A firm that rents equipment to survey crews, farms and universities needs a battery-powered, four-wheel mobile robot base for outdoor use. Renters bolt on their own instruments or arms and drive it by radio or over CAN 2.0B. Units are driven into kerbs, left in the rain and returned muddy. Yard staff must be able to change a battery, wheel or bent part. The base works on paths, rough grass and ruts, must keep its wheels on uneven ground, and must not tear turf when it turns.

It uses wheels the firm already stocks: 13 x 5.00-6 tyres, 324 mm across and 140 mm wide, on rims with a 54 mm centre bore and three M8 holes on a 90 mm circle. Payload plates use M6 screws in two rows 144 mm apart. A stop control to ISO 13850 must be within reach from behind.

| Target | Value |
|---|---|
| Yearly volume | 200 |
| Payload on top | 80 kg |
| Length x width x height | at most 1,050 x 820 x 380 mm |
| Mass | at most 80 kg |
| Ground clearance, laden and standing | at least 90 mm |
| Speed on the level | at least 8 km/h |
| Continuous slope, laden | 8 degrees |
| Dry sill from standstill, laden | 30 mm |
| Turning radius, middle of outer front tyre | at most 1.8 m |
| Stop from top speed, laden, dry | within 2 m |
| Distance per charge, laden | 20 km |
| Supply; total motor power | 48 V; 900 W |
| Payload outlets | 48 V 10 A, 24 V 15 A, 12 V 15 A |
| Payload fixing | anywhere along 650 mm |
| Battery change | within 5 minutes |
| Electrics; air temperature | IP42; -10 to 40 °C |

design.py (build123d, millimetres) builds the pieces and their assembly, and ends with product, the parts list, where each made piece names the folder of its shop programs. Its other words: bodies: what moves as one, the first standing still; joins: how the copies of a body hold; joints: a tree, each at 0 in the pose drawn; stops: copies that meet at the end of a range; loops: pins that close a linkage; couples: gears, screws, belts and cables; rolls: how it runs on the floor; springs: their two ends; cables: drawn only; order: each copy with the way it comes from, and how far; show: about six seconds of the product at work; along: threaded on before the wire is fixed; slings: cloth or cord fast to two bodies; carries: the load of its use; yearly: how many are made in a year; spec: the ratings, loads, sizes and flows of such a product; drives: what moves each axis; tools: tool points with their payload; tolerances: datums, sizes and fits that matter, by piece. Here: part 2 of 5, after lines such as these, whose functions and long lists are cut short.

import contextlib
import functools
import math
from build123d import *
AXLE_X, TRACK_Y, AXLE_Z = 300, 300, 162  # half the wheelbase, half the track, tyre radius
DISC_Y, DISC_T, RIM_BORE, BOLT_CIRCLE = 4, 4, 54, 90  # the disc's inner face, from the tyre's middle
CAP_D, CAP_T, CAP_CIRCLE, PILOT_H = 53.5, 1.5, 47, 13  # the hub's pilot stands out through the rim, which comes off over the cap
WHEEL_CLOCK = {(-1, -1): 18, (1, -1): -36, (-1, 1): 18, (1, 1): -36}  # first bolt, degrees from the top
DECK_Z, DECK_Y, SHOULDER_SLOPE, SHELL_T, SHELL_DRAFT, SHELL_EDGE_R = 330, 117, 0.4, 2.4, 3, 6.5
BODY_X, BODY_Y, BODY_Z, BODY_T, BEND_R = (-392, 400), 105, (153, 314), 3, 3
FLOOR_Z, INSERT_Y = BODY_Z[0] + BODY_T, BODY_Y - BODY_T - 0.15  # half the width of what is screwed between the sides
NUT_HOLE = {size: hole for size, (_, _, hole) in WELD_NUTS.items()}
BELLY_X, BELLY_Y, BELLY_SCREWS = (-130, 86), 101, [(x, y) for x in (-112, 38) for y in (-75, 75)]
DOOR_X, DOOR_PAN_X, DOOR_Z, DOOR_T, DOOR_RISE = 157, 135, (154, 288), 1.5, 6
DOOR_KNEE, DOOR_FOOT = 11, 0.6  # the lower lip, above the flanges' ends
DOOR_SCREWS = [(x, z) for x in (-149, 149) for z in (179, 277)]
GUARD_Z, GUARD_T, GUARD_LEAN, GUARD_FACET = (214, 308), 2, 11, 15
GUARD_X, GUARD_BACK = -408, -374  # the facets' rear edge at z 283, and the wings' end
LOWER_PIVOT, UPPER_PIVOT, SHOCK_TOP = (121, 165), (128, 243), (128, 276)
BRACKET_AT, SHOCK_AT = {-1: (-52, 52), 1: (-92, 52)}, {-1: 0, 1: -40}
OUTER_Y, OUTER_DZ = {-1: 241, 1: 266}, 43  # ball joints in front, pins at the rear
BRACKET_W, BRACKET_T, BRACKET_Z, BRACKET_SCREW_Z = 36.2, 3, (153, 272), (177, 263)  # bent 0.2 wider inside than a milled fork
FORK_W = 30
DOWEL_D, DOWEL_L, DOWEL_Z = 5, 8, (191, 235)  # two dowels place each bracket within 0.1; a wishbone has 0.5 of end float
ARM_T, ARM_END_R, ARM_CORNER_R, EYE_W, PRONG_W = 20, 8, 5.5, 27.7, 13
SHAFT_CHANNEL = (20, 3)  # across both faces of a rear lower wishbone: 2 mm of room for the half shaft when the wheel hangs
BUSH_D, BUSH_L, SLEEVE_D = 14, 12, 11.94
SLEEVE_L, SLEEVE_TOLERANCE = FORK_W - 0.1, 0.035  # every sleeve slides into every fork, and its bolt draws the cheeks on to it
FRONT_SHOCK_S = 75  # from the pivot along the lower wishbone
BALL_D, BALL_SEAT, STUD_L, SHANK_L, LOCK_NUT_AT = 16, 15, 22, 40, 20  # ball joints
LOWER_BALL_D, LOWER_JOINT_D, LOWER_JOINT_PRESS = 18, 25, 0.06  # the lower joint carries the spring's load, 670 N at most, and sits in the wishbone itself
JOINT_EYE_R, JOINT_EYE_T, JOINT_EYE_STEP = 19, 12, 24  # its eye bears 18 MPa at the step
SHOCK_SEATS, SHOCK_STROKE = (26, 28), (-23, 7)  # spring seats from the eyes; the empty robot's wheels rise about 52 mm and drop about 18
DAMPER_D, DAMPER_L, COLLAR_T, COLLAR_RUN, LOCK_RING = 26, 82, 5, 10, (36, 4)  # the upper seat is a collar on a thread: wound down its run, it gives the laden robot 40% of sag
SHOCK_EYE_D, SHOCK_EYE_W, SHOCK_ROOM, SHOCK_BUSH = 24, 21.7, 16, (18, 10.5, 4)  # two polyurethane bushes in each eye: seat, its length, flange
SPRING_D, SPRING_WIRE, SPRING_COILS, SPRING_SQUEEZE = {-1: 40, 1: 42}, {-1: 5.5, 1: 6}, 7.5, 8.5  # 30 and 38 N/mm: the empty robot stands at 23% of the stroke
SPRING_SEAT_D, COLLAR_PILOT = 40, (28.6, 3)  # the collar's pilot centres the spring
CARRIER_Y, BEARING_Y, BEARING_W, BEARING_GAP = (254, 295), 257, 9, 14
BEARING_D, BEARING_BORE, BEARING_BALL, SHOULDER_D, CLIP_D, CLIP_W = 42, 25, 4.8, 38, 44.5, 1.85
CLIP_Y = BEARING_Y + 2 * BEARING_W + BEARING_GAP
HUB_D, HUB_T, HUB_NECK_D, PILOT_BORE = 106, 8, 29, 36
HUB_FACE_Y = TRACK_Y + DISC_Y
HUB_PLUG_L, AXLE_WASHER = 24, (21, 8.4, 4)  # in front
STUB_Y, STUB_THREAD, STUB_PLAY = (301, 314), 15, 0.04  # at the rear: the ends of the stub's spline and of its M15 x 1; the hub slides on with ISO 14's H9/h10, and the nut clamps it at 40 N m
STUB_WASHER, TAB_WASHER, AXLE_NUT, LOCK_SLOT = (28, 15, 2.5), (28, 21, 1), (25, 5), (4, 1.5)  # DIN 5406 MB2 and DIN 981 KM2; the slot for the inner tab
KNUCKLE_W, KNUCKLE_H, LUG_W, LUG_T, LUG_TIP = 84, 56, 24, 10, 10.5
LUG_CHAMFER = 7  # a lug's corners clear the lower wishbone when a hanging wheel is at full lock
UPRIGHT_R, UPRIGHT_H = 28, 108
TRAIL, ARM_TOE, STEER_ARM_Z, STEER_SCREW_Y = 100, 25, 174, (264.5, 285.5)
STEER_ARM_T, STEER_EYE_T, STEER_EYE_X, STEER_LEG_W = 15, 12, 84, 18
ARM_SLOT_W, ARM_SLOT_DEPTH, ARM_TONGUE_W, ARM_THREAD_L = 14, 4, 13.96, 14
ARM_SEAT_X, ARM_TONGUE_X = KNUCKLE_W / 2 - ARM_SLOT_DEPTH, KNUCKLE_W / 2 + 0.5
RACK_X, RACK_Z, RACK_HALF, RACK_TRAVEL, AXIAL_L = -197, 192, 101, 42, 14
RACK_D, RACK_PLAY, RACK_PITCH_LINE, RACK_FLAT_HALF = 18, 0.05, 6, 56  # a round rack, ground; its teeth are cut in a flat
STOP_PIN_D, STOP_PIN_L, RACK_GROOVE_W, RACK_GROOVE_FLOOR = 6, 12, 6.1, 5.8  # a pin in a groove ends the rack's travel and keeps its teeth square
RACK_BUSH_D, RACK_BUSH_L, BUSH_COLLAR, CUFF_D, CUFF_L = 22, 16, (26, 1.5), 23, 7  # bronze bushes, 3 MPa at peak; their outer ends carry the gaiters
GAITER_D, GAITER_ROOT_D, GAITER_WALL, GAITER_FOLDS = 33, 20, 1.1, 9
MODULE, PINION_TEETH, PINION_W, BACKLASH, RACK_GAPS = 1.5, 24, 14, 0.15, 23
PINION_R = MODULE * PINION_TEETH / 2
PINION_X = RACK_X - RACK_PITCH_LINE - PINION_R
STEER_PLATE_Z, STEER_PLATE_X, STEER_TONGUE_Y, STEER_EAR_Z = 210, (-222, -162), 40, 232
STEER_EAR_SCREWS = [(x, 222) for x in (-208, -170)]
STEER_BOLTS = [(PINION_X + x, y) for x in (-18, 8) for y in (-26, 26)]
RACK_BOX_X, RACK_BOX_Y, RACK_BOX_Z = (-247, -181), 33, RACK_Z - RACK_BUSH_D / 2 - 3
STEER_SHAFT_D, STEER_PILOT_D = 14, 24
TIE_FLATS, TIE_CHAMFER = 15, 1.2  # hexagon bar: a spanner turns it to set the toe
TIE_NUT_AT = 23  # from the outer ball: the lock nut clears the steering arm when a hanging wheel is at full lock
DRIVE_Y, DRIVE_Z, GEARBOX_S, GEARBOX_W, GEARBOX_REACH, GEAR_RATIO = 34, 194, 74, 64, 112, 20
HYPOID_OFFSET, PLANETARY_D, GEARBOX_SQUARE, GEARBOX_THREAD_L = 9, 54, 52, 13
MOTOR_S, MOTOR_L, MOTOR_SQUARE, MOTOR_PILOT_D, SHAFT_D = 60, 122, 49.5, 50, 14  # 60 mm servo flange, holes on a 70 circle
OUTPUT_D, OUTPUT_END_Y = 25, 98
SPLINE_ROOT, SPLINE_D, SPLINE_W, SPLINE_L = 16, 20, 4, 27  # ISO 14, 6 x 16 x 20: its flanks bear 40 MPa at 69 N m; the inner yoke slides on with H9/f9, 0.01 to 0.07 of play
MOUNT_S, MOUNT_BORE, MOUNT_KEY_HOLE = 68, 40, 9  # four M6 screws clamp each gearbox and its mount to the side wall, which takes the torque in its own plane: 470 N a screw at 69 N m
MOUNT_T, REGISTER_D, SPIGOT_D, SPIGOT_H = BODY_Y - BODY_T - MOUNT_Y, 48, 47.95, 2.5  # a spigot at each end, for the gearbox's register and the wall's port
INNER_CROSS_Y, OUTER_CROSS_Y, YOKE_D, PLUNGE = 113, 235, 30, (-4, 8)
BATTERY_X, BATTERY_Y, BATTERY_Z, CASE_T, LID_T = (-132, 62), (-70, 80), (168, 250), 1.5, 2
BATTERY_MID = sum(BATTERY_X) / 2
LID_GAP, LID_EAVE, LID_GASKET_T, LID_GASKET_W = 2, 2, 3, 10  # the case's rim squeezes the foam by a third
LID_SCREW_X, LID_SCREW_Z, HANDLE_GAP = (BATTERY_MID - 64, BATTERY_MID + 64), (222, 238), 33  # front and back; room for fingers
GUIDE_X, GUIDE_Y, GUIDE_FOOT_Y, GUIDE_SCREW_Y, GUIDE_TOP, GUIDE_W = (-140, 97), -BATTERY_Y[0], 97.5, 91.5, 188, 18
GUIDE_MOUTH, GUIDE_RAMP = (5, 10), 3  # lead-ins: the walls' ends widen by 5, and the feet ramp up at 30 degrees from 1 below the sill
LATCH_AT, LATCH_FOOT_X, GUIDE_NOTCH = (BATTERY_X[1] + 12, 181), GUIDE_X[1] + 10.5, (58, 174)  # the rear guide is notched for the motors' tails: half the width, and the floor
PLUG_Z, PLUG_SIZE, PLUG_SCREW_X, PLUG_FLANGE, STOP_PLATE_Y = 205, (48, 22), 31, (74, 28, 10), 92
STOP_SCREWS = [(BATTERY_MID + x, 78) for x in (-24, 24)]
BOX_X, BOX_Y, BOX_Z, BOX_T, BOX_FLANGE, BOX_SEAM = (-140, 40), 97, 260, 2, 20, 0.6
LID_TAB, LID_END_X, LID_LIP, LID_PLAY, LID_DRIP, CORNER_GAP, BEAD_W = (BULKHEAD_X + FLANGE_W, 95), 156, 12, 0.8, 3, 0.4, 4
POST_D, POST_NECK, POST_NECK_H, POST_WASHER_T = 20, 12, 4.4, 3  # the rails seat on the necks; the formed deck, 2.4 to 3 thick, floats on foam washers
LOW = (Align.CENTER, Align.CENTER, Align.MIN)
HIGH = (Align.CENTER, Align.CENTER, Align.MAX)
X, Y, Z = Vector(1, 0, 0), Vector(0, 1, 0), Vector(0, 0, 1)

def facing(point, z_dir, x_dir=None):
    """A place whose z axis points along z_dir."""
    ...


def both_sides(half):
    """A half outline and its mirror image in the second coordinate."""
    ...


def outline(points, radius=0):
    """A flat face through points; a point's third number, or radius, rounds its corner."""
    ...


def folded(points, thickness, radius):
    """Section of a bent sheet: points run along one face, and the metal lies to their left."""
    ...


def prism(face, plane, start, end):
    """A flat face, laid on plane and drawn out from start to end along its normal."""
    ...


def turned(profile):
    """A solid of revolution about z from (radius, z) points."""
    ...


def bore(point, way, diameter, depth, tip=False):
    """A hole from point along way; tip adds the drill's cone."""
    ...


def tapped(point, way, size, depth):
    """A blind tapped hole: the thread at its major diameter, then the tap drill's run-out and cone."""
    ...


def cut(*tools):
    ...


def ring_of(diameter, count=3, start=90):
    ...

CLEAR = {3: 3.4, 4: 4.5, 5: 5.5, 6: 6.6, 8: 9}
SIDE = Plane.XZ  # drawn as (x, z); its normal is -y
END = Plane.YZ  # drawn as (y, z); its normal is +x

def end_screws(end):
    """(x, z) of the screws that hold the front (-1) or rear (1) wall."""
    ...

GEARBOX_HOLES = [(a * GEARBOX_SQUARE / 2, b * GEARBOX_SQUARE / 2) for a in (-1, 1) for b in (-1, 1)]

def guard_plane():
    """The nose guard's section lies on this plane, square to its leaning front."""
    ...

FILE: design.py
def make_nose_guard():
    y = BODY_Y + GUARD_T
    section = folded([(70, y), (0, y), (-GUARD_FACET, y - GUARD_FACET), (-GUARD_FACET, GUARD_FACET - y), (0, -y), (70, -y)], GUARD_T, 2)
    with BuildPart() as guard:
        add(prism(section, guard_plane(), GUARD_Z[0] - 283, GUARD_Z[1] - 283))
        cut(prism(outline([(GUARD_BACK, 150), (-300, 150), (-300, 350), (GUARD_BACK, 350)]), SIDE, -120, 120))
        cut(*[bore((x, -y, z), Y, CLEAR[5], 2 * y) for x, z in end_screws(-1)[1:]])
    return guard.part


def make_side_panel():
    """Its flanges lie on y = 0 and its pan stands out to -y; the lower lip is mitred to the pan's bevels."""
    t, z0, z1, x, face = DOOR_T, *DOOR_Z, DOOR_PAN_X, -DOOR_T - DOOR_RISE
    plan = [(-DOOR_X, -t), (-x - DOOR_RISE, -t), (-x, face), (x, face), (x + DOOR_RISE, -t), (DOOR_X, -t)]
    relief = prism(outline([(-4, 0), (7, 0), (7, 5), (1, 15), (-4, 15)]), Plane((x, face, z0), X + Y, X - Y), -4, 4)
    knee, foot = Vector(0, face, z0 + DOOR_KNEE), Vector(0, -t, z0 + DOOR_FOOT)
    lip = prism(folded([(face, z0 + 15), (knee.Y, knee.Z), (foot.Y, foot.Z)], t, t), END, -DOOR_X, DOOR_X)
    mitres = outline(both_sides([(-6, x - 3.5), (1, x - 3.5), (10, x + 4.5), (14, x + 4.5)]))
    with BuildPart() as panel:
        add(prism(folded(plan, t, t), Plane.XY, z0, z1))
        with BuildSketch(SIDE):
            with Locations((0, z0)):
                Rectangle(2 * x - 3, 30)
            with Locations(*DOOR_SCREWS):
                Circle(CLEAR[5] / 2)
        extrude(amount=20, mode=Mode.SUBTRACT)
        cut(relief, relief.mirror(END))
        add(lip & prism(mitres, Plane(knee, foot - knee, (foot - knee).cross(X)), -6, 6))
    return panel.part


def make_belly_plate():
    with BuildPart() as plate:
        with BuildSketch():
            with Locations((sum(BELLY_X) / 2, 0)):
                RectangleRounded(BELLY_X[1] - BELLY_X[0], 2 * BELLY_Y, 4)
            with Locations(*BELLY_SCREWS, *STOP_SCREWS):
                Circle(CLEAR[5] / 2, mode=Mode.SUBTRACT)
        extrude(amount=BODY_T)
    return plate.part


def make_pivot_bracket():
    """A channel on the body's side (y = 0) for one upper and one lower wishbone pivot."""
    w, (z0, z1) = BRACKET_W / 2, BRACKET_Z
    (ly, lz), (uy, uz) = [(y - BODY_Y, z) for y, z in (LOWER_PIVOT, UPPER_PIVOT)]
    with BuildPart() as bracket:
        add(prism(folded([(-w, 40), (-w, 0), (w, 0), (w, 40)], BRACKET_T, BEND_R), Plane.XY, z0, z1))
        add(prism(outline([(-1, z0), (ly + 11, z0, 8), (uy + 11.5, uz + 8, 10), (17, z1, 3), (-1, z1)]), END, -w - 1, w + 1), mode=Mode.INTERSECT)
        cut(*[bore((-w, y, z), X, 8.1, BRACKET_W) for y, z in ((ly, lz), (uy, uz))])
        cut(*[bore((0, 0, z), Y, d, BRACKET_T) for heights, d in ((BRACKET_SCREW_Z, CLEAR[8]), (DOWEL_Z, DOWEL_D)) for z in heights])
    return bracket.part


def post_profile():
    r, neck, seat, top = POST_D / 2, POST_NECK / 2, DECK_Z - POST_NECK_H - BODY_Z[1], DECK_Z - BODY_Z[1]
    return [(neck - 0.5, top), (neck, top - 0.5), (neck, seat), (r - 0.5, seat), (r, seat - 0.5), (r, 0)]


def make_rail_post():
    with BuildPart() as post:
        add(turned([(CLEAR[5] / 2, post_profile()[0][1]), *post_profile(), (CLEAR[5] / 2, 0)]))
    return post.part


# ---------------------------------------------------------------- suspension
def arm_ends(end, upper):
    """(y, z) of a wishbone's inner pivot and outer joint."""
    return (UPPER_PIVOT, (OUTER_Y[end], AXLE_Z + OUTER_DZ)) if upper else (LOWER_PIVOT, (OUTER_Y[end], AXLE_Z - OUTER_DZ))


def arm_length(end, upper):
    return math.dist(*arm_ends(end, upper))


def along_arm(end, s):
    a, b = (Vector(p) for p in arm_ends(end, False))
    return a + (b - a).normalized() * s


SHOCK_L = (along_arm(-1, FRONT_SHOCK_S) - Vector(SHOCK_TOP)).length
SPRING_L = SHOCK_L - sum(SHOCK_SEATS)


def shock_station(end):
    """Where on the lower wishbone a shock of the common length ends."""
    to_top = Vector(SHOCK_TOP) - Vector(LOWER_PIVOT)
    foot = to_top.dot(along_arm(end, 1) - Vector(LOWER_PIVOT))
    return foot + math.sqrt(SHOCK_L**2 - to_top.length**2 + foot**2)


def arm_outline(end, upper):
    """A wishbone from above: x along the pivots, y out toward the wheel."""
    length, r, e, back = arm_length(end, upper), ARM_CORNER_R, EYE_W / 2, -ARM_T / 2
    (u0, u1), u, s, slot = BRACKET_AT[end], SHOCK_AT[end], shock_station(end), FORK_W / 2
    if end < 0:
        eye = [(slot + 17, s - 10, r), (slot + 17, s + 10, r), (JOINT_EYE_R, length - 14, 20), (JOINT_EYE_R, length + JOINT_EYE_R, JOINT_EYE_R - 1)]
        outer = [(u1 + e, 22, 12), (11, length - LOCK_NUT_AT - 5, 0)] if upper else [(u1 + e, 22, 12), *eye]
        inner = [(17, 70, 12), (u1 - e, 20, 12)] if upper else [(slot, s + SHOCK_ROOM, r), (slot, s - 10, 0), (23, s - 19, r), (u1 - e, 18, 12)]
        flip = lambda points: [(-x, y, f) for x, y, f in reversed(points)]
        return [(u1 + e, back, 0), *outer, *flip(outer), (u0 - e, back, 0), (u0 + e, back, 0), *flip(inner), *inner, (u1 - e, back, 0)]
    prong, tip = slot + PRONG_W, length + ARM_T / 2
    fork = [(prong, tip, 0), (slot, tip, 0), (slot, length - 22, r), (-slot, length - 22, r), (-slot, tip, 0), (-prong, tip, 0), (-prong, length - 36, 12)]
    if upper:
        side = [(-70, 86, 15)]
        inner = [(u - 17, 70, 12), (8, 78, 12)]
    else:
        side = [(u - slot - 17, s + 20, r), (u - slot - 17, s - 10, r)]
        inner = [(u - 23, s - 19, r), (u - slot, s - 10, 0), (u - slot, s + SHOCK_ROOM, r), (u + slot, s + SHOCK_ROOM, r), (u + slot, s - 9, 3), (14, s - 9, 12)]
    return [(u1 + e, back, 0), (u1 + e, 22, 12), (prong, length - 44, 20), *fork, *side, (u0 - e, 22, 12), (u0 - e, back, 0), (u0 + e, back, 0), (u0 + e, 18, 12), *inner, (u1 - e, 20, 12), (u1 - e, back, 0)]


def wishbone(end, upper):
    length, e, slot = arm_length(end, upper), EYE_W / 2, FORK_W / 2
    with BuildPart() as arm:
        extrude(outline(arm_outline(end, upper)), ARM_T / 2, both=True)
        ends = arm.edges().filter_by(Axis.X).group_by(Axis.Y)
        fillet(ends[0] + ends[-1] if end > 0 else ends[0], ARM_END_R)
        cut(*[bore((u - e, 0, 0), X, BUSH_D, EYE_W) for u in BRACKET_AT[end]])
        if end < 0 and upper:
            cut(tapped((0, length - LOCK_NUT_AT - 5, 0), -Y, 10, 17))
        elif end < 0:  # the same from both sides, as the piece is turned over for the left
            with Locations(*[(0, length - JOINT_EYE_STEP, side * (JOINT_EYE_T + ARM_T) / 2) for side in (-1, 1)]):
                Box(4 * JOINT_EYE_R, 3 * JOINT_EYE_R, ARM_T, align=(Align.CENTER, Align.MIN, Align.CENTER), mode=Mode.SUBTRACT)
            r, face = LOWER_JOINT_D / 2, JOINT_EYE_T / 2
            cut(Pos(0, length, 0) * turned(both_sides([(0, face), (r + 0.5, face), (r, face - 0.5)])))
        else:
            cut(bore((-slot - PRONG_W, length, 0), X, 8.1, FORK_W + 2 * PRONG_W))
        if not upper:
            u, s = SHOCK_AT[end], shock_station(end)
            cut(bore((u - slot - 17, s, 0), X, 8.1, 17), bore((slot, s, 0), X, 8, 17) if end < 0 else tapped((u + slot, s, 0), X, 8, 15))
        if end > 0 and not upper:
            with Locations((0, length / 2, -ARM_T / 2), (0, length / 2, ARM_T / 2)):
                Box(SHAFT_CHANNEL[0], length, 2 * SHAFT_CHANNEL[1], mode=Mode.SUBTRACT)
    return arm.part


def make_front_lower_wishbone():
    return wishbone(-1, False)


def make_front_upper_wishbone():
    return wishbone(-1, True)


def make_rear_lower_wishbone():
    return wishbone(1, False)


def make_rear_upper_wishbone():
    return wishbone(1, True)


def tube_profile(outer, length, edge=0.4):
    return [(outer / 2 - edge, length), (outer / 2, length - edge), (outer / 2, edge), (outer / 2 - edge, 0)]


def tube(outer, inner, length, edge=0.4):
    with BuildPart() as piece:
        add(turned([(inner / 2, length), *tube_profile(outer, length, edge), (inner / 2, 0)]))
    return piece.part


def make_pivot_sleeve():
    return tube(SLEEVE_D, 8.1, SLEEVE_L)


def make_pivot_bush():
    r = BUSH_D / 2
    with BuildPart() as bush:
        add(turned([(6, 1), (10, 1), (10, 0), (r, 0), (r, 1.8 - BUSH_L), (r - 0.46, 1 - BUSH_L), (6, 1 - BUSH_L)]))
    return bush.part


def ball_socket():
    """The cup that holds a ball; its mouth faces +z."""
    with BuildPart() as cup:
        add(turned([(0, -10.5), (9, -10.5), (11.5, -8), (11.5, 1.5), (10, 3), (0, 3)]))
        Sphere(BALL_D / 2 + 0.03, mode=Mode.SUBTRACT)
    return cup.part


def make_ball_joint_housing():
    with BuildPart() as housing:
        add(ball_socket())
        add(facing((0, -9, 0), -Y) * turned([(0, 0), (2.8, 0), (5, 3), (5, SHANK_L - 9.8), (4.2, SHANK_L - 9), (0, SHANK_L - 9)]))
    return housing.part


def ball_stud(ball, neck, flats):
    """The ball is the origin; a hexagon shoulder seats the M8 stud."""
    end = BALL_SEAT + STUD_L
    with BuildPart() as stud:
        Sphere(ball / 2)
        add(turned([(0, 0), (neck / 2, 0), (neck / 2, 10), (flats / 2 - 0.1, 12), (4, BALL_SEAT), (4, end - 0.6), (3.4, end), (0, end)]))
        with BuildSketch(Plane.XY.offset(BALL_SEAT)):
            RegularPolygon(flats / 2, 6, major_radius=False)
        extrude(amount=-3)
    return stud.part


def make_ball_joint_stud():
    return ball_stud(BALL_D, 7, 11)


def make_lower_joint_housing():
    """Tension type: the load draws the ball into its seat, and the flange against the wishbone's underside; the seat is knurled."""
    r, face = (LOWER_JOINT_D + LOWER_JOINT_PRESS) / 2, JOINT_EYE_T / 2
    with BuildPart() as housing:
        add(turned([(0, -12), (10, -12), (r, -9), (r + 2, -9), (r + 2, -face), (r, -face), (r, 3.5), (r - 0.6, 4.5), (0, 4.5)]))
        Sphere(LOWER_BALL_D / 2 + 0.03, mode=Mode.SUBTRACT)
    return housing.part


def make_lower_joint_stud():
    return ball_stud(LOWER_BALL_D, 9, 13)


def make_axial_joint_housing():
    with BuildPart() as housing:
        add(ball_socket())
        add(turned([(0, -10), (9, -10), (11, -AXIAL_L + 1), (11, -AXIAL_L), (5, -AXIAL_L), (5, -AXIAL_L - 11.2), (4.2, -AXIAL_L - 12), (0, -AXIAL_L - 12)]))
    return housing.part


def make_axial_joint_stud():
    with BuildPart() as stud:
        Sphere(BALL_D / 2)
        add(turned([(0, 0), (3.5, 0), (3.5, 11), (5, 14), (5, SHANK_L - 0.8), (4.2, SHANK_L), (0, SHANK_L)]))
    return stud.part


def shock_eye(z):
    """An eye's outside, and the seat of its bushes."""
    return [bore((-SHOCK_EYE_W / 2, 0, z), X, d, SHOCK_EYE_W) for d in (SHOCK_EYE_D, SHOCK_BUSH[0])]


def make_shock_bush():
    """Its flange lies against the eye, on z = 0."""
    (seat, length, flange), r = SHOCK_BUSH, SHOCK_EYE_D / 2
    with BuildPart() as bush:
        add(turned([(6, flange), (r - 1, flange), (r, flange - 1), (r, 0), (seat / 2, 0), (seat / 2, 1 - length), (seat / 2 - 0.6, -length), (6, -length)]))
    return bush.part


PISTON_Z, DAMPER_THREAD = SHOCK_SEATS[0] + 32, (SHOCK_SEATS[0] - COLLAR_T - LOCK_RING[1] - 1, SHOCK_SEATS[0] + COLLAR_RUN)


def make_shock_body():
    """The eye is the origin, and z runs down the shock."""
    (eye, seat), r = shock_eye(0), DAMPER_D / 2
    with BuildPart() as body:
        add([eye, turned([(0, 8), (8, 8), (8, 12.5), (r, DAMPER_THREAD[0]), (r, DAMPER_L), (0, DAMPER_L)])])
        cut(seat, bore((0, 0, PISTON_Z + SHOCK_STROKE[0]), Z, 21, 6 + SHOCK_STROKE[1] - SHOCK_STROKE[0]), bore((0, 0, PISTON_Z), Z, 10.06, 30))
    return body.part


def slotted_nut(outer, size, height):
    """A round nut with four slots for a hook spanner."""
    with BuildPart() as ring:
        with BuildSketch():
            Circle(outer / 2)
            Circle(size / 2, mode=Mode.SUBTRACT)
            with PolarLocations(outer / 2, 4):
                Rectangle(4, 4, mode=Mode.SUBTRACT)
        extrude(amount=height)
    return ring.part


def make_spring_collar():
    r, top, bore_r = COLLAR_PILOT[0] / 2, COLLAR_T + COLLAR_PILOT[1], DAMPER_D / 2 + 0.1
    with BuildPart() as collar:
        add(slotted_nut(SPRING_SEAT_D, DAMPER_D, COLLAR_T))
        add(turned([(bore_r, COLLAR_T), (r, COLLAR_T), (r, top - 0.5), (r - 0.5, top), (bore_r, top)]))
    return collar.part


ROD_END = SHOCK_L - SHOCK_SEATS[1] - 2


def make_shock_rod():
    with BuildPart() as rod:
        add(turned([(0, PISTON_Z), (10.47, PISTON_Z), (10.47, PISTON_Z + 6), (5, PISTON_Z + 6), (5, ROD_END), (0, ROD_END)]))
    return rod.part


def make_shock_foot():
    """The lower eye and spring seat, screwed on the rod."""
    (eye, bush_seat), seat, r = shock_eye(SHOCK_L), SHOCK_L - SHOCK_SEATS[1], SPRING_SEAT_D / 2
    with BuildPart() as foot:
        add([eye, turned([(0, seat - 14), (11, seat - 14), (13, seat - 4), (13, seat), (r, seat), (r, seat + 3), (7, seat + 7), (7, SHOCK_L - 8), (0, SHOCK_L - 8)])])
        cut(bush_seat, bore((0, 0, ROD_END), -Z, 10, 12))
    return foot.part


def shock_spring(end):
    with BuildPart() as spring:
        Cylinder(SPRING_D[end] / 2, SPRING_L, align=LOW)
        Cylinder(SPRING_D[end] / 2 - SPRING_WIRE[end], SPRING_L, align=LOW, mode=Mode.SUBTRACT)
    return spring.part


def make_coil_spring():
    return shock_spring(-1)


def make_rear_coil_spring():
    """It has as many coils, of thicker wire."""
    return shock_spring(1)


# ---------------------------------------------------------------- hubs and carriers: z is the axle, and z = 0 the robot's centre plane
def bearing_seat():
    r, (y0, y1) = BEARING_D / 2, CARRIER_Y
    return turned([(0, y0), (SHOULDER_D / 2, y0), (SHOULDER_D / 2, BEARING_Y), (r, BEARING_Y), (r, CLIP_Y), (CLIP_D / 2, CLIP_Y), (CLIP_D / 2, CLIP_Y + CLIP_W), (r, CLIP_Y + CLIP_W), (r, y1 - 0.8), (r + 0.8, y1), (0, y1)])


def knuckle_outline():
    w, h = KNUCKLE_W / 2, KNUCKLE_H / 2
    return outline([(w, -h), (w, h), (-w, h), (-w, -h)], 3)


def lug_outlines():
    w, h = LUG_W / 2, KNUCKLE_H / 2
    return [outline([(w, s * (h - LUG_T)), (w, s * h), (-w, s * h), (-w, s * (h - LUG_T))]) for s in (-1, 1)]


ARM_SLOT_AT = STEER_ARM_Z - AXLE_Z


def make_knuckle():
    """The same piece for both sides: each flank is slotted and tapped for a steering arm."""
    with BuildPart() as knuckle:
        add(prism(knuckle_outline(), Plane.XY, *CARRIER_Y))
        add([prism(lug, Plane.XY, OUTER_Y[-1] - LUG_TIP, CARRIER_Y[0]) for lug in lug_outlines()])
        chamfer(knuckle.edges().filter_by(Axis.Y).group_by(Axis.Z)[0], LUG_CHAMFER)
        cut(bearing_seat(), bore((0, -KNUCKLE_H / 2, OUTER_Y[-1]), Y, 8.1, KNUCKLE_H))
        with Locations(*[(s * KNUCKLE_W / 2, ARM_SLOT_AT, CARRIER_Y[0]) for s in (-1, 1)]):
            Box(2 * ARM_SLOT_DEPTH, ARM_SLOT_W, CARRIER_Y[1] - CARRIER_Y[0], align=LOW, mode=Mode.SUBTRACT)
        cut(*[tapped((s * ARM_SEAT_X, ARM_SLOT_AT, y), -X * s, 8, ARM_THREAD_L) for s in (-1, 1) for y in STEER_SCREW_Y])
    return knuckle.part


def upright_outline():
    with BuildSketch() as face:
        RectangleRounded(EYE_W, UPRIGHT_H, 2)
        Circle(UPRIGHT_R)
        fillet(face.vertices().filter_by(lambda v: abs(abs(v.X) - EYE_W / 2) < 0.01 and abs(v.Y) < UPRIGHT_R), 7.5)
    return face.sketch.face()


def make_upright():
    with BuildPart() as upright:
        add(prism(upright_outline(), Plane.XY, *CARRIER_Y))
        cut(bearing_seat(), *[bore((-EYE_W / 2, z, OUTER_Y[1]), X, BUSH_D, EYE_W) for z in (-OUTER_DZ, OUTER_DZ)])
    return upright.part


def hub_profiles():
    """The hub's outside in two halves, each from an end face to the flange's rim."""
    r, neck, rim, back, pilot = BEARING_BORE / 2, HUB_NECK_D / 2, HUB_D / 2, HUB_FACE_Y - HUB_T, RIM_BORE / 2 - 0.1
    inner = [(r - 0.7, BEARING_Y + 0.4), (r, BEARING_Y + 1.1), (r, CLIP_Y), (neck, CLIP_Y), (neck, back - 2), (neck + 2, back), (rim - 0.5, back), (rim, back + 0.5)]
    outer = [(pilot - 0.5, HUB_FACE_Y + PILOT_H), (pilot, HUB_FACE_Y + PILOT_H - 0.5), (pilot, HUB_FACE_Y), (rim - 0.5, HUB_FACE_Y), (rim, HUB_FACE_Y - 0.5)]
    return inner, outer


def make_hub():
    """The same for all four wheels; the lands of its spline centre a front hub's plug."""
    inner, outer = hub_profiles()
    with BuildPart() as hub:
        add(turned([(0, inner[0][1]), *inner, *outer[::-1], (PILOT_BORE / 2, outer[0][1]), (PILOT_BORE / 2, HUB_FACE_Y), (0, HUB_FACE_Y)]))
        cut(prism(drive_spline(), Plane.XY, BEARING_Y, HUB_FACE_Y))
        cut(*[bore((x, y, HUB_FACE_Y), -Z, 8, HUB_T) for x, y in ring_of(BOLT_CIRCLE)])
        cut(*[tapped((x, y, HUB_FACE_Y + PILOT_H), -Z, 3, 8) for x, y in ring_of(CAP_CIRCLE)])
    return hub.part

def plug_profile():
    r, head, tip = SPLINE_ROOT / 2 - 0.05, HUB_NECK_D / 2, BEARING_Y + HUB_PLUG_L
    return [(r - 0.6, tip), (r, tip - 0.6), (r, BEARING_Y), (head - 0.4, BEARING_Y), (head, BEARING_Y - 0.4), (head, BEARING_Y - 4)]


PLUG_PIN_HOLES = [(-11, 0), (11, 0)]


def make_hub_plug():
    """Closes a front hub and clamps its bearings; a pin spanner holds it."""
    with BuildPart() as plug:
        add(turned([(0, BEARING_Y + HUB_PLUG_L), *plug_profile(), (0, BEARING_Y - 4)]))
        cut(tapped((0, 0, BEARING_Y + HUB_PLUG_L), -Z, 8, 16), *[bore((x, y, BEARING_Y - 4), Z, 3, 4) for x, y in PLUG_PIN_HOLES])
    return plug.part


def make_tab_washer():
    """Its inner tab lies in the stub's slot, and one outer tab is bent up into the nut's; the others are drawn flat"""
    (outer, ring, t), (slot, depth), r = TAB_WASHER, LOCK_SLOT, STUB_THREAD / 2
    with BuildPart() as washer:
        with BuildSketch():
            Circle(ring / 2)
            with PolarLocations(ring / 2, 10, 360 / 11, 360 * 10 / 11):
                Rectangle(outer - ring, slot - 0.2)
            Circle(r, mode=Mode.SUBTRACT)
            with Locations((r - depth + 0.1, 0)):
                Rectangle(ring / 2 - r + depth + t, slot - 0.2, align=(Align.MIN, Align.CENTER))
        extrude(amount=t)
        with Locations((ring / 2 + 0.1, 0, t)):
            Box(t, slot - 0.2, 3, align=(Align.MIN, Align.CENTER, Align.MIN))
    return washer.part


INNER_SPACER, OUTER_SPACER = (HUB_NECK_D, BEARING_BORE + 0.1), (BEARING_D - 0.1, SHOULDER_D)


def make_inner_spacer():
    return tube(*INNER_SPACER, BEARING_GAP)


def make_outer_spacer():
    return tube(*OUTER_SPACER, BEARING_GAP)


def ball_track(play=0.0):
    return Pos(0, 0, BEARING_W / 2) * Solid.make_torus((BEARING_D + BEARING_BORE) / 4, BEARING_BALL / 2 + play)


def make_bearing_inner_ring():
    """With its row of balls as one ring"""
    with BuildPart() as ring:
        add([tube(31, BEARING_BORE, BEARING_W, 0.1), ball_track()])
    return ring.part


def make_bearing_outer_ring():
    with BuildPart() as ring:
        add(tube(BEARING_D, 31.5, BEARING_W, 0.3))
        cut(ball_track(0.04))
    return ring.part


def make_circlip():
    outer = CLIP_D / 2
    with BuildPart() as ring:
        with BuildSketch():
            Circle(outer)
            with Locations((0, -0.8)):
                Circle(outer - 3.3, mode=Mode.SUBTRACT)
            with Locations((0, 3 - outer)):
                Rectangle(17, 5.9)
            Circle(outer, mode=Mode.INTERSECT)
            Rectangle(7.1, 2 * outer, align=(Align.CENTER, Align.MAX), mode=Mode.SUBTRACT)
            with Locations((-6, 4.3 - outer), (6, 4.3 - outer)):
                Circle(1.25, mode=Mode.SUBTRACT)
        extrude(amount=1.75)
    return ring.part


# ---------------------------------------------------------------- steering
TIE_OUTER = (TRAIL - AXLE_X, OUTER_Y[-1] - ARM_TOE, STEER_ARM_Z - STEER_EYE_T / 2 - BALL_SEAT)
TIE_INNER = (RACK_X, RACK_HALF + AXIAL_L, RACK_Z)
TIE_L, TIE_D = math.dist(TIE_INNER, TIE_OUTER) - (LOCK_NUT_AT + 5) - (TIE_NUT_AT + 5), TIE_FLATS + 2 * TIE_CHAMFER


def steering_arm_outline():
    """From above, for the right side: x from the axle, y from the centre line."""
    x0, x1, end, y = ARM_SEAT_X, ARM_SEAT_X + STEER_LEG_W, CARRIER_Y[1] - 1, TIE_OUTER[1]
    return outline([(x0, end), (x1, end, 1), (x1, 256.5, 3), (66, 249, 6), (77, 238, 20), (TRAIL + 11, y + 8, 6), (TRAIL + 11, y - 10.5, 8), (TRAIL - 12, y - 10.5, 8), (x0, 245)])


def make_steering_arm():
    """The same from above and below, as the piece is turned over for the left."""
    with BuildPart() as arm:
        extrude(steering_arm_outline(), STEER_ARM_T / 2, both=True)
        for x, thickness, hand in ((ARM_TONGUE_X, ARM_TONGUE_W, Align.MAX), (STEER_EYE_X, STEER_EYE_T, Align.MIN)):
            with Locations(*[(x, OUTER_Y[-1], side * (thickness + STEER_ARM_T) / 2) for side in (-1, 1)]):
                Box(40, 120, STEER_ARM_T, align=(hand, Align.CENTER, Align.CENTER), mode=Mode.SUBTRACT)
        cut(bore((TRAIL, TIE_OUTER[1], -STEER_ARM_T / 2), Z, 8.1, STEER_ARM_T), *[bore((ARM_SEAT_X, y, 0), X, CLEAR[8], STEER_LEG_W) for y in STEER_SCREW_Y])
    return arm.part


def make_tie_rod():
    with BuildPart() as rod:
        with BuildSketch():
            RegularPolygon(TIE_FLATS / 2, 6, major_radius=False)
        extrude(amount=TIE_L)
        add(turned([(0, TIE_L), *tube_profile(TIE_D, TIE_L, TIE_CHAMFER), (0, 0)]), mode=Mode.INTERSECT)
        cut(tapped((0, 0, 0), Z, 10, 19), tapped((0, 0, TIE_L), -Z, 10, 19))
    return rod.part


def make_rack():
    """Along y, with its teeth toward +x."""
    pitch, slope = math.pi * MODULE, math.tan(math.radians(20))
    half = lambda x: pitch / 4 + BACKLASH / 2 + (x - RACK_PITCH_LINE) * slope
    root, tip = RACK_PITCH_LINE - 1.25 * MODULE, RACK_PITCH_LINE + MODULE
    with BuildPart() as rack:
        add(bore((0, -RACK_HALF, 0), Y, RACK_D - RACK_PLAY, 2 * RACK_HALF))
        with BuildSketch():
            with Locations((tip, 0)):
                Rectangle(RACK_D, 2 * RACK_FLAT_HALF, align=(Align.MIN, Align.CENTER))
            with GridLocations(0, pitch, 1, RACK_GAPS):
                add(outline(both_sides([(root, half(root)), (tip + 0.5, half(tip + 0.5))])))
        extrude(amount=RACK_D, both=True, mode=Mode.SUBTRACT)
        extrude(Plane.XY.offset(RACK_GROOVE_FLOOR) * rack_groove(), RACK_D, mode=Mode.SUBTRACT)
        cut(*[tapped((0, s * RACK_HALF, 0), -Y * s, 10, 14) for s in (-1, 1)])
    return rack.part


def rack_groove():
    with BuildSketch() as groove:
        SlotCenterToCenter(2 * RACK_TRAVEL, RACK_GROOVE_W, rotation=90)
    return groove.sketch.face()


CUFF_START = RACK_BOX_Y + BUSH_COLLAR[1]
CUFF_MIDDLES = (CUFF_START + CUFF_L / 2, RACK_HALF + AXIAL_L - 4)


def bush_profile():
    """A rack bush from its outer end inward, without the cuff's groove; z is the distance from the centre line."""
    cuff, collar, seat, end, inner = CUFF_D / 2, BUSH_COLLAR[0] / 2, RACK_BUSH_D / 2 + 0.015, CUFF_START + CUFF_L, RACK_BOX_Y - RACK_BUSH_L
    return [(cuff - 0.5, end), (cuff, end - 0.5), (cuff, CUFF_START), (collar, CUFF_START), (collar, RACK_BOX_Y), (seat, RACK_BOX_Y), (seat, inner + 1), (seat - 0.4, inner)]


CUFF_GROOVE = (2, 0.5)


def cuff_groove():
    (width, depth), middle = CUFF_GROOVE, CUFF_MIDDLES[0]
    return [(CUFF_D / 2, middle + width / 2), (CUFF_D / 2 - depth, middle + width / 2), (CUFF_D / 2 - depth, middle - width / 2), (CUFF_D / 2, middle - width / 2)]


def make_rack_bush():
    profile, r, end = bush_profile(), RACK_D / 2, CUFF_START + CUFF_L
    with BuildPart() as bush:
        add(turned([(r, end - 0.5), (r + 0.5, end), *profile[:2], *cuff_groove(), *profile[2:], (r, profile[-1][1])]))
    return bush.part


def make_rack_gaiter():
    """From a bush to an axial joint; its folds close to 24 mm and open to 108. Each cuff has two ribs for its tie."""
    r, start, end = CUFF_D / 2, CUFF_START + CUFF_L, CUFF_MIDDLES[1] - CUFF_L / 2
    folds = [((GAITER_D / 2 - GAITER_WALL) if k % 2 else GAITER_ROOT_D / 2, start + (end - start) * k / (2 * GAITER_FOLDS)) for k in range(1, 2 * GAITER_FOLDS)]
    seat, rib = r + GAITER_WALL, r + GAITER_WALL + 1
    cuffs = [[(rib, z - CUFF_L / 2), (rib, z - 2.5), (seat, z - 2.5), (seat, z + 2.5), (rib, z + 2.5), (rib, z + CUFF_L / 2)] for z in CUFF_MIDDLES]
    outside = [*cuffs[0], *[(radius + GAITER_WALL, z) for radius, z in folds], *cuffs[1]]
    with BuildPart() as gaiter:
        add(turned([(r, CUFF_START), *cuff_groove()[::-1], (r, start), *folds, (r, end), (r, end + CUFF_L), *outside[::-1]]))
    return gaiter.part


def make_gaiter_tie():
    r = CUFF_D / 2 + GAITER_WALL
    with BuildPart() as tie:
        with BuildSketch():
            Circle(r + 1.3)
            Circle(r, mode=Mode.SUBTRACT)
        extrude(amount=2.4, both=True)
        with Locations((r + 3.8, 0, 0)):
            Box(5.6, 8, 6.6)
    return tie.part


def pinion_outline():
    base, tip, root = PINION_R * math.cos(math.radians(20)), PINION_R + MODULE, PINION_R - 1.25 * MODULE
    involute = lambda r: math.tan(a := math.acos(min(base / r, 1))) - a
    half = lambda r: (math.pi * MODULE / 2 - BACKLASH) / (2 * PINION_R) + involute(PINION_R) - involute(r)
    at = lambda r, a: (r * math.cos(a), r * math.sin(a))
    radii, step = [base + (tip - base) * k / 4 for k in range(5)], 2 * math.pi / PINION_TEETH
    with BuildSketch() as face:
        with BuildLine():
            for a in (step * k for k in range(PINION_TEETH)):
                Line(at(root, a - half(base)), at(base, a - half(base)))
                Spline(*[at(r, a - half(r)) for r in radii])
                ThreePointArc(at(tip, a - half(tip)), at(tip, a), at(tip, a + half(tip)))
                Spline(*[at(r, a + half(r)) for r in radii])
                Line(at(base, a + half(base)), at(root, a + half(base)))
                ThreePointArc(at(root, a + half(base)), at(root, a + step / 2), at(root, a + step - half(base)))
        make_face()
    return face.sketch.face()


PINION_HUB_D, PINION_KEYWAY = 28, (5, STEER_SHAFT_D / 2 + 2.3)
PINION_HUB_Z = (RACK_BOX_Z + 0.2 - RACK_Z, PINION_W / 2 + 1)


def make_pinion():
    low, high = PINION_HUB_Z
    with BuildPart() as pinion:
        extrude(pinion_outline(), PINION_W / 2, both=True)
        with Locations((0, 0, low)):
            Cylinder(PINION_HUB_D / 2, high - low, align=LOW)
            Cylinder(STEER_SHAFT_D / 2, high - low, align=LOW, mode=Mode.SUBTRACT)
            Box(PINION_KEYWAY[1], PINION_KEYWAY[0], high - low, align=(Align.MIN, Align.CENTER, Align.MIN), mode=Mode.SUBTRACT)
    return pinion.part


PINION_ROOM, PINION_ROOF = 41, RACK_Z + PINION_HUB_Z[1] + 0.2


def rack_box_outline():
    return outline(both_sides([(RACK_BOX_X[0], RACK_BOX_Y), (RACK_BOX_X[1], RACK_BOX_Y)]), 2)


def make_rack_housing():
    with BuildPart() as housing:
        add(prism(rack_box_outline(), Plane.XY, RACK_BOX_Z, STEER_PLATE_Z))
        cut(bore((PINION_X, 0, RACK_BOX_Z), Z, PINION_ROOM, PINION_ROOF - RACK_BOX_Z), bore((RACK_X, -RACK_BOX_Y, RACK_Z), Y, RACK_BUSH_D, 2 * RACK_BOX_Y))
        cut(bore((RACK_X, 0, STEER_PLATE_Z), -Z, STOP_PIN_D, STOP_PIN_L))
        cut(bore((PINION_X, 0, STEER_PLATE_Z), -Z, STEER_PILOT_D, 10), *[bore((x, y, STEER_PLATE_Z), -Z, CLEAR[5], STEER_PLATE_Z - RACK_BOX_Z) for x, y in STEER_BOLTS])
    return housing.part


def make_rack_cover():
    with BuildPart() as cover:
        with BuildSketch():
            add(rack_box_outline())
            with Locations(*STEER_BOLTS):
                Circle(CLEAR[5] / 2, mode=Mode.SUBTRACT)
        extrude(amount=BODY_T)
    return cover.part


def make_steering_plate():
    half = INSERT_Y
    with BuildPart() as plate:
        add(prism(folded([(-half, STEER_EAR_Z), (-half, STEER_PLATE_Z), (half, STEER_PLATE_Z), (half, STEER_EAR_Z)], BODY_T, BEND_R), END, *STEER_PLATE_X))
        add(prism(outline(both_sides([(STEER_PLATE_X[0], STEER_TONGUE_Y + 24, 0), (RACK_BOX_X[0] - 6, STEER_TONGUE_Y, 8)])), Plane.XY, STEER_PLATE_Z, STEER_PLATE_Z + BODY_T))
        cut(*[bore((x, -half, z), Y, NUT_HOLE[6], 2 * half) for x, z in STEER_EAR_SCREWS])
        cut(bore((PINION_X, 0, STEER_PLATE_Z), Z, STEER_PILOT_D + 0.6, BODY_T), *[bore((x, y, STEER_PLATE_Z), Z, CLEAR[5], BODY_T) for x, y in STEER_BOLTS])
    return plate.part


def make_steering_motor():
    """Worm gear motor with its controller and angle sensor on top; its output points down from z = 0."""
    with BuildPart() as unit:
        with BuildSketch():
            with Locations((-3, 0)):
                RectangleRounded(58, 70, 8)
        extrude(amount=42)
        Cylinder(STEER_PILOT_D / 2 - 0.02, 7, align=HIGH)
        add(facing((-25, 26, 29), -X) * turned([(0, -40), (13, -40), (13, 7), (27, 7), (27, 100), (24, 104), (9, 104), (9, 108), (0, 108)]))
        with Locations((-3, -6, 42)):
            Box(50, 52, 22, align=LOW)
        with Locations((-10, -18, 69)):
            Box(18, 24, 10)  # power and CAN socket
        cut(bore((0, 0, -7), Z, STEER_SHAFT_D + 0.05, 14), bore((0, 0, 7), Z, 30, 20), *[bore((x - PINION_X, y, 0), Z, 5, 14) for x, y in STEER_BOLTS])
    return unit.part


def key(length, edge=0.0):
    """A 5 x 5 key to DIN 6885 A, along x; without an edge chamfer it is the keyway."""
    with BuildPart() as piece:
        with BuildSketch():
            SlotOverall(length, 5)
        extrude(amount=5)
        if edge:
            chamfer(piece.edges().group_by(Axis.Z)[0] + piece.edges().group_by(Axis.Z)[-1], edge)
    return piece.part


def keyway_at(shaft_d, z):
    """The place of a key sunk 3 mm into a shaft along z, on its +x side."""
    return facing((shaft_d / 2 - 3, 0, z), X, Z)


STEER_KEY_L, STEER_KEY_AT = 20, keyway_at(STEER_SHAFT_D, RACK_Z + sum(PINION_HUB_Z) / 2 + 0.5 - STEER_PLATE_Z - BODY_T)


def make_steering_key():
    return key(STEER_KEY_L, 0.3)


def make_steering_shaft():
    r, end = STEER_SHAFT_D / 2, RACK_BOX_Z + 0.5 - STEER_PLATE_Z - BODY_T
    with BuildPart() as shaft:
        add(turned([(0, end), (r - 0.5, end), (r, end + 0.5), (r, 7.05), (14.9, 7.05), (14.9, 26.95), (0, 26.95)]))
        cut(STEER_KEY_AT * key(STEER_KEY_L))
    return shaft.part


# ---------------------------------------------------------------- rear drives
MOTOR_HOLES = [(a * MOTOR_SQUARE / 2, b * MOTOR_SQUARE / 2) for a in (-1, 1) for b in (-1, 1)]


def make_gearbox():
    """The output's axis is z, and its shaft is fitted from either face; the motor sits at -x, above that axis by the hypoid's offset."""
    s, w, flange = GEARBOX_S / 2, GEARBOX_W / 2, Vector(-GEARBOX_REACH, HYPOID_OFFSET, 0)
    with BuildPart() as case:
        Box(GEARBOX_S, GEARBOX_S, GEARBOX_W)
        chamfer(case.edges().filter_by(Axis.Z), 2)
        add(bore(flange, X, PLANETARY_D, GEARBOX_REACH - s))
        with BuildSketch(Plane(flange, Y, X)):
            RectangleRounded(MOTOR_S, MOTOR_S, 4)
        extrude(amount=12)
        cut(turned(both_sides([(0, w), (REGISTER_D / 2, w), (REGISTER_D / 2, w - 3), (OUTPUT_D / 2 + 0.025, w - 3), (OUTPUT_D / 2 + 0.025, 26), (21, 26), (21, 16), (31, 16)])))  # registers, seals, bearings, crown wheel
        rooms = ((MOTOR_PILOT_D, 0, 3.5), (24, 3.5, 6), (30.1, 6, 34), (SHAFT_D + 0.05, 34, GEARBOX_REACH - 20), (44.2, 36, 56), (30.2, 58, 76))  # pilot, hub, planets, the pinion's bearings
        cut(*[bore(flange + X * start, X, d, end - start) for d, start, end in rooms])
        cut(*[bore((x, y, side * w), -Z * side, 6, GEARBOX_THREAD_L) for x, y in GEARBOX_HOLES for side in (-1, 1)], *[bore(flange + Vector(0, y, z), X, 5, 12) for y, z in MOTOR_HOLES])
    return case.part


def drive_spline(grow=0.0, width=SPLINE_W):
    """ISO 14, 6 x 16 x 20."""
    with BuildSketch() as face:
        with PolarLocations(0, 3, angular_range=180):
            Rectangle(width + grow, 2 * SPLINE_D)
        Circle(SPLINE_D / 2 + grow, mode=Mode.INTERSECT)
        Circle(SPLINE_ROOT / 2 + grow / 2)
    return face.sketch.face()


def make_gearbox_output():
    """The shaft with its crown wheel and both bearings; their teeth and balls aren't drawn"""
    r, seat, end, back = SPLINE_D / 2, OUTPUT_D / 2, OUTPUT_END_Y - DRIVE_Y, 3 - GEARBOX_W / 2
    inside = [(seat, -25.95), (20.9, -25.95), (20.9, -15.9), (30, -15.9), (30, -7.2), (seat, -7.2), (seat, 16.1), (20.9, 16.1), (20.9, 25.95), (seat, 25.95)]
    with BuildPart() as shaft:
        add(turned([(0, back), (seat, back), *inside, (seat, GEARBOX_W / 2), (r, GEARBOX_W / 2 + 2.5), (r, end - SPLINE_L), (0, end - SPLINE_L)]))
        add(prism(drive_spline(), Plane.XY, end - SPLINE_L, end) & turned([(0, 0), (r + 1, 0), (r + 1, end - 2), (r - 1, end), (0, end)]))
    return shaft.part


def make_gearbox_input():
    """On the motor's axis, z = 0 at the motor's flange: a keyed hub, the planetary stage, two bearings and the hypoid pinion, drawn as one"""
    r = SHAFT_D / 2
    stages = [(r, 36.1), (22, 36.1), (22, 55.9), (r, 55.9), (r, 58.1), (15, 58.1), (15, 75.9), (r, 75.9), (r, GEARBOX_REACH - 28), (5.5, GEARBOX_REACH - 16)]
    with BuildPart() as shaft:
        add(turned([(r, 6.05), (15, 6.05), (15, 33.95), (r, 33.95), *stages, (0, GEARBOX_REACH - 16), (0, 31), (r, 31)]))
        Box(r + 2.3, 5, 31, align=(Align.MIN, Align.CENTER, Align.MIN), mode=Mode.SUBTRACT)
    return shaft.part


def make_servo_motor():
    """Stator, brake and encoder in one case, behind the flange at z = 0."""
    with BuildPart() as motor:
        with BuildSketch():
            RectangleRounded(MOTOR_S, MOTOR_S, 4)
        extrude(amount=-7)
        with BuildSketch(Plane.XY.offset(-7)):
            Rectangle(MOTOR_S, MOTOR_S)
            with Locations(*[(x * 1.1, y * 1.1) for x, y in MOTOR_HOLES]):
                RectangleRounded(16, 16, 5, mode=Mode.SUBTRACT)
        extrude(amount=29 - MOTOR_L)
        add([bore((0, 0, 0), Z, MOTOR_PILOT_D - 0.03, 3), bore((0, 0, 22 - MOTOR_L), -Z, 54, 22)])  # pilot; encoder cap
        with BuildSketch(Plane.XY.offset(-68)):
            Rectangle(MOTOR_S + 1, MOTOR_S + 1)
            Rectangle(MOTOR_S - 2, MOTOR_S - 2, mode=Mode.SUBTRACT)
        extrude(amount=-1.5, mode=Mode.SUBTRACT)  # the brake's seam
        for z, height in ((-40, 19), (12 - MOTOR_L, 14)):  # angled sockets: power and brake; encoder
            with Locations((0, MOTOR_S / 2 - 5 + height / 2, z)):
                Box(18, height, 18)
        cut(bore((0, 0, 3), -Z, SHAFT_D + 0.05, MOTOR_L - 5), bore((0, 0, -14), -Z, 32.6, 46), bore((0, 0, -78), -Z, 42.6, 4), *[bore((x, y, 0), -Z, CLEAR[5], 7) for x, y in MOTOR_HOLES])
    return motor.part


def make_servo_rotor():
    r = SHAFT_D / 2
    with BuildPart() as rotor:
        add(turned([(0, 30), (r - 0.5, 30), (r, 29.5), (r, -14.05), (16, -14.05), (16, -59.95), (r, -59.95), (r, -78.2), (21, -78.2), (21, -81.8), (r, -81.8), (r, 10 - MOTOR_L), (0, 10 - MOTOR_L)]))
        add(keyway_at(SHAFT_D, 18) * key(20))
    return rotor.part


def mount_outline():
    return outline(both_sides([(-MOUNT_S / 2, MOUNT_S / 2), (MOUNT_S / 2, MOUNT_S / 2)]), (MOUNT_S - GEARBOX_SQUARE) / 2)


def make_gearbox_mount():
    """A spacer between the gearbox (z = 0) and the side wall, the same from both ends; a key reaches the half shaft's set screw through its top."""
    r, end = SPIGOT_D / 2, MOUNT_T / 2 + SPIGOT_H
    with BuildPart() as mount:
        extrude(mount_outline(), MOUNT_T)
        add(Pos(0, 0, MOUNT_T / 2) * turned(both_sides([(0, end), (r - 0.25, end), (r, end - 0.25)])))
        cut(bore((0, 0, -SPIGOT_H), Z, MOUNT_BORE, 2 * end), bore((0, 0, MOUNT_T / 2), Y, MOUNT_KEY_HOLE, MOUNT_S))
        cut(*[bore((x, y, 0), Z, CLEAR[6], MOUNT_T) for x, y in GEARBOX_HOLES])
    return mount.part


SHAFT_SPAN = math.hypot(OUTER_CROSS_Y - INNER_CROSS_Y, DRIVE_Z - AXLE_Z)
SPLINE_END = 50  # from the inner cross


def yoke(length):
    """A universal joint's fork: its pin lies along x through the origin, and its hub runs up z."""
    with BuildPart() as fork:
        add(Rot(0, 0, -90) * bore((0, 0, -8), Z, YOKE_D, length + 8))
        with BuildSketch(END):
            with Locations((0, 2.5)):
                Rectangle(40, 24)
            Circle(7.5, mode=Mode.SUBTRACT)
            Rectangle(15, 15, align=(Align.CENTER, Align.MIN), mode=Mode.SUBTRACT)
        extrude(amount=YOKE_D, both=True, mode=Mode.SUBTRACT)
        Box(20, 20, 29, mode=Mode.SUBTRACT)
        cut(bore((-16, 0, 0), X, 8.04, 32))
    return fork.part


def make_joint_cross():
    with BuildPart() as cross:
        Box(12, 12, 10)
        add([facing((0, 0, 0), way) * turned([(0, -14), (4, -14), (4, -9.95), (4.8, -9.95), (4.8, 9.95), (4, 9.95), (4, 14), (0, 14)]) for way in (X, Y)])
    return cross.part


SET_SCREW_AT = INNER_CROSS_Y - OUTPUT_END_Y + SPLINE_L / 2


def make_inner_yoke():
    with BuildPart() as fork:
        add(yoke(INNER_CROSS_Y - OUTPUT_END_Y + SPLINE_L - 0.5))
        cut(prism(drive_spline(0.04), Plane.XY, 14.5, 44), bore((0, 0, SET_SCREW_AT), Y, 6, YOKE_D))
    return fork.part


def spline(grow=0.0):
    with BuildSketch() as face:
        RegularPolygon(6.5 + grow, 6, major_radius=False)
    return face.sketch.face()


def make_shaft_sleeve():
    with BuildPart() as sleeve:
        add(yoke(21))
        add(turned([(0, 21), (13, 21), (11, 26), (11, 88), (9.5, 92), (0, 92)]))
        cut(prism(spline(0.03), Plane.XY, SPLINE_END, 93), bore((0, 0, SPLINE_END + PLUNGE[0]), Z, 17, 3 + PLUNGE[1] - PLUNGE[0]))
    return sleeve.part


def make_shaft_spline():
    """Its fork is the origin, at the outer cross."""
    reach = SHAFT_SPAN - SPLINE_END
    with BuildPart() as shaft:
        add(yoke(21))
        add([turned([(0, 21), (12, 21), (12, 27), (0, 27)]), prism(spline(), Plane.XY, 27, reach - 3), bore((0, 0, reach - 3), Z, 16.8, 3)])
    return shaft.part


def make_shaft_boot():
    """It sits on the hexagon's fork, and its lip wipes the sleeve."""
    with BuildPart() as boot:
        add(turned([(12, 21), (13.5, 21), (13.5, 49), (12.3, 53), (11, 53), (11, 51), (12, 49)]))
    return boot.part


def make_outer_yoke():
    """Its stub is splined through the hub, and ends in a thread with a slot for the tab washer."""
    shoulder, (spline_end, tip), r = BEARING_Y - OUTER_CROSS_Y, [y - OUTER_CROSS_Y for y in STUB_Y], STUB_THREAD / 2
    major, (slot, depth), clock = SPLINE_D / 2 - 0.15, LOCK_SLOT, Rot(0, 0, -WHEEL_CLOCK[1, -1])
    with BuildPart() as fork:
        add(yoke(shoulder - 2))
        add(turned([(0, shoulder - 2), (HUB_NECK_D / 2, shoulder - 2), (HUB_NECK_D / 2, shoulder), (r, shoulder), (r, tip - 0.6), (r - 0.6, tip), (0, tip)]))
        add(clock * prism(drive_spline(width=SPLINE_W - STUB_PLAY), Plane.XY, shoulder, spline_end) & turned([(0, 0), (major, 0), (major, spline_end - 2.5), (r, spline_end), (0, spline_end)]))
        with Locations((r - depth, 0, tip)):
            Box(2 * depth, slot, tip - spline_end - 3, align=(Align.MIN, Align.CENTER, Align.MAX), mode=Mode.SUBTRACT)
    return fork.part


# ---------------------------------------------------------------- battery box
def tray(x, y, z, top, thickness, radius, flange=0):
    """A floor with four walls; x and y are pairs of outer faces. The walls along x lap the other two, which may end in flanges turned inward."""
    gap, lap, rim = thickness + radius + 0.5, thickness + CORNER_GAP, top - (BOX_SEAM if flange else 0)
    ends = [(x[0], top), (x[0], z), (x[1], z), (x[1], top)]
    across = folded([(y[0], rim), (y[0], z), (y[1], z), (y[1], rim)], thickness, radius)
    along = folded([(x[0] + flange, top), *ends, (x[1] - flange, top)] if flange else ends, thickness, radius)
    walls = [prism(across, END, *x), prism(along, SIDE, lap - y[1], -y[0] - lap)]
    with BuildPart() as box:
        add(walls)
        split(bisect_by=Plane.XY.offset(z + gap))
        add([prism(across, END, x[0] + gap, x[1] - gap), prism(along, SIDE, gap - y[1], -y[0] - gap)])
    return box.part


def corner_seal(thickness, height):
    """Sealant in a tray's corner, which is the origin: a plug in the bends' relief and a bead over the lap."""
    gap, t = 2 * thickness + 0.5, thickness
    with BuildPart() as seal:
        Box(gap, gap, gap, align=Align.MIN)
        fillet(seal.edges().group_by(Axis.Z)[0].filter_by(lambda edge: min(edge.center().X, edge.center().Y) < 0.01), 2 * t)
        add(prism(outline([(t, t), (t + BEAD_W, t), (t, t + BEAD_W)]), Plane.XY, gap, height))
    return seal.part


def make_battery_corner_seal():
    return corner_seal(CASE_T, BATTERY_Z[1] + LID_GAP - LID_GASKET_T - BATTERY_Z[0])


def make_battery_case():
    with BuildPart() as case:
        add(tray(BATTERY_X, BATTERY_Y, *BATTERY_Z, CASE_T, CASE_T))
        cut(*[bore((x, y, z), Y * way, 5.4, CASE_T) for x in LID_SCREW_X for y, z, way in zip(BATTERY_Y, LID_SCREW_Z, (1, -1))])
        with Locations((BATTERY_MID, BATTERY_Y[1], PLUG_Z)):
            Box(PLUG_SIZE[0] + 3, 6, PLUG_SIZE[1] + 3, mode=Mode.SUBTRACT)
    return case.part


BATTERY_LID_X, BATTERY_TOP = (BATTERY_X[0] - LID_EAVE, BATTERY_X[1] + LID_EAVE), BATTERY_Z[1] + LID_GAP + LID_T


def make_battery_lid():
    """Its ends overhang the case; its long front lip carries the handle and the ear for the thumb screw."""
    (x0, x1), y0, y1, top = BATTERY_LID_X, BATTERY_Y[0] - LID_T, BATTERY_Y[1] + LID_T, BATTERY_TOP
    ear_x, ear_z = LATCH_AT
    with BuildPart() as lid:
        add(prism(folded([(y1, top - 24), (y1, top), (y0, top), (y0, ear_z - 10)], LID_T, LID_T), END, x0, x1))
        add(prism(outline([(x1, ear_z - 10), (ear_x + 11, ear_z - 10, 6), (ear_x + 11, ear_z + 10, 6), (x1, ear_z + 16)]), SIDE, -BATTERY_Y[0], -y0))
        cut(bore((ear_x, y0, ear_z), Y, CLEAR[5], LID_T), *[bore((x, y, z), Y * way, CLEAR[4], LID_T) for x in LID_SCREW_X for y, z, way in zip((y0, y1), LID_SCREW_Z, (1, -1))])
    return lid.part


def make_battery_gasket():
    """Foam under the lid, all round the case's rim; drawn at its free thickness."""
    length, width = BATTERY_LID_X[1] - BATTERY_LID_X[0], BATTERY_Y[1] - BATTERY_Y[0]
    with BuildPart() as gasket:
        with BuildSketch():
            Rectangle(length, width)
            RectangleRounded(length - 2 * LID_GASKET_W, width - 2 * LID_GASKET_W, 4, mode=Mode.SUBTRACT)
        extrude(amount=LID_GASKET_T)
    return gasket.part


def make_cell_pack():
    """52 cells of size 21700, upright in seven staggered rows, with their management board, shrink-wrapped; the flange of its socket closes the window in the case's back."""
    (x0, x1), (y0, y1), (w, h) = BATTERY_X, BATTERY_Y, PLUG_SIZE
    with BuildPart() as pack:
        with BuildSketch(Plane.XY.offset(BATTERY_Z[0] + CASE_T)):
            with Locations((BATTERY_MID, (y0 + y1) / 2 + 1)):  # 3 mm and more from the tips of the lid's screws
                RectangleRounded(x1 - x0 - 6, y1 - y0 - 16, 10)
        extrude(amount=78)
        with Locations((BATTERY_MID, y1 - CASE_T, PLUG_Z)):
            Box(w + 12, 8, h + 12, align=(Align.CENTER, Align.MAX, Align.CENTER))
            Box(w + 0.4, 10 - CASE_T, h + 0.4, align=(Align.CENTER, Align.MAX, Align.CENTER), mode=Mode.SUBTRACT)
    return pack.part


def make_battery_handle():
    x = (LID_SCREW_X[1] - LID_SCREW_X[0]) / 2
    with BuildPart() as handle:
        add(prism(folded([(-x - 8, 0), (-x + 8, 0), (-x + 12, HANDLE_GAP), (x - 12, HANDLE_GAP), (x - 8, 0), (x + 8, 0)], 3, 2), SIDE, -8, 8))
        cut(*[bore((s * x, 0, 0), Z, CLEAR[4], 3) for s in (-1, 1)])
    return handle.part


GUIDE_FACE, GUIDE_LEDGE = BATTERY_X[1] + 0.5, 14


def guide_wall():
    """The wall that guides the battery, from above."""
    wide, long = GUIDE_MOUTH
    return outline(both_sides([(GUIDE_FACE, GUIDE_Y - long), (GUIDE_FACE + wide, GUIDE_Y), (GUIDE_FACE + GUIDE_W, GUIDE_Y)]))


GUIDE_BACKS = {-1: GUIDE_FACE + GUIDE_W, 1: LATCH_FOOT_X}
GUIDE_THREAD_X = {-1: 2 * BATTERY_MID - GUIDE_X[0], 1: GUIDE_X[1]}
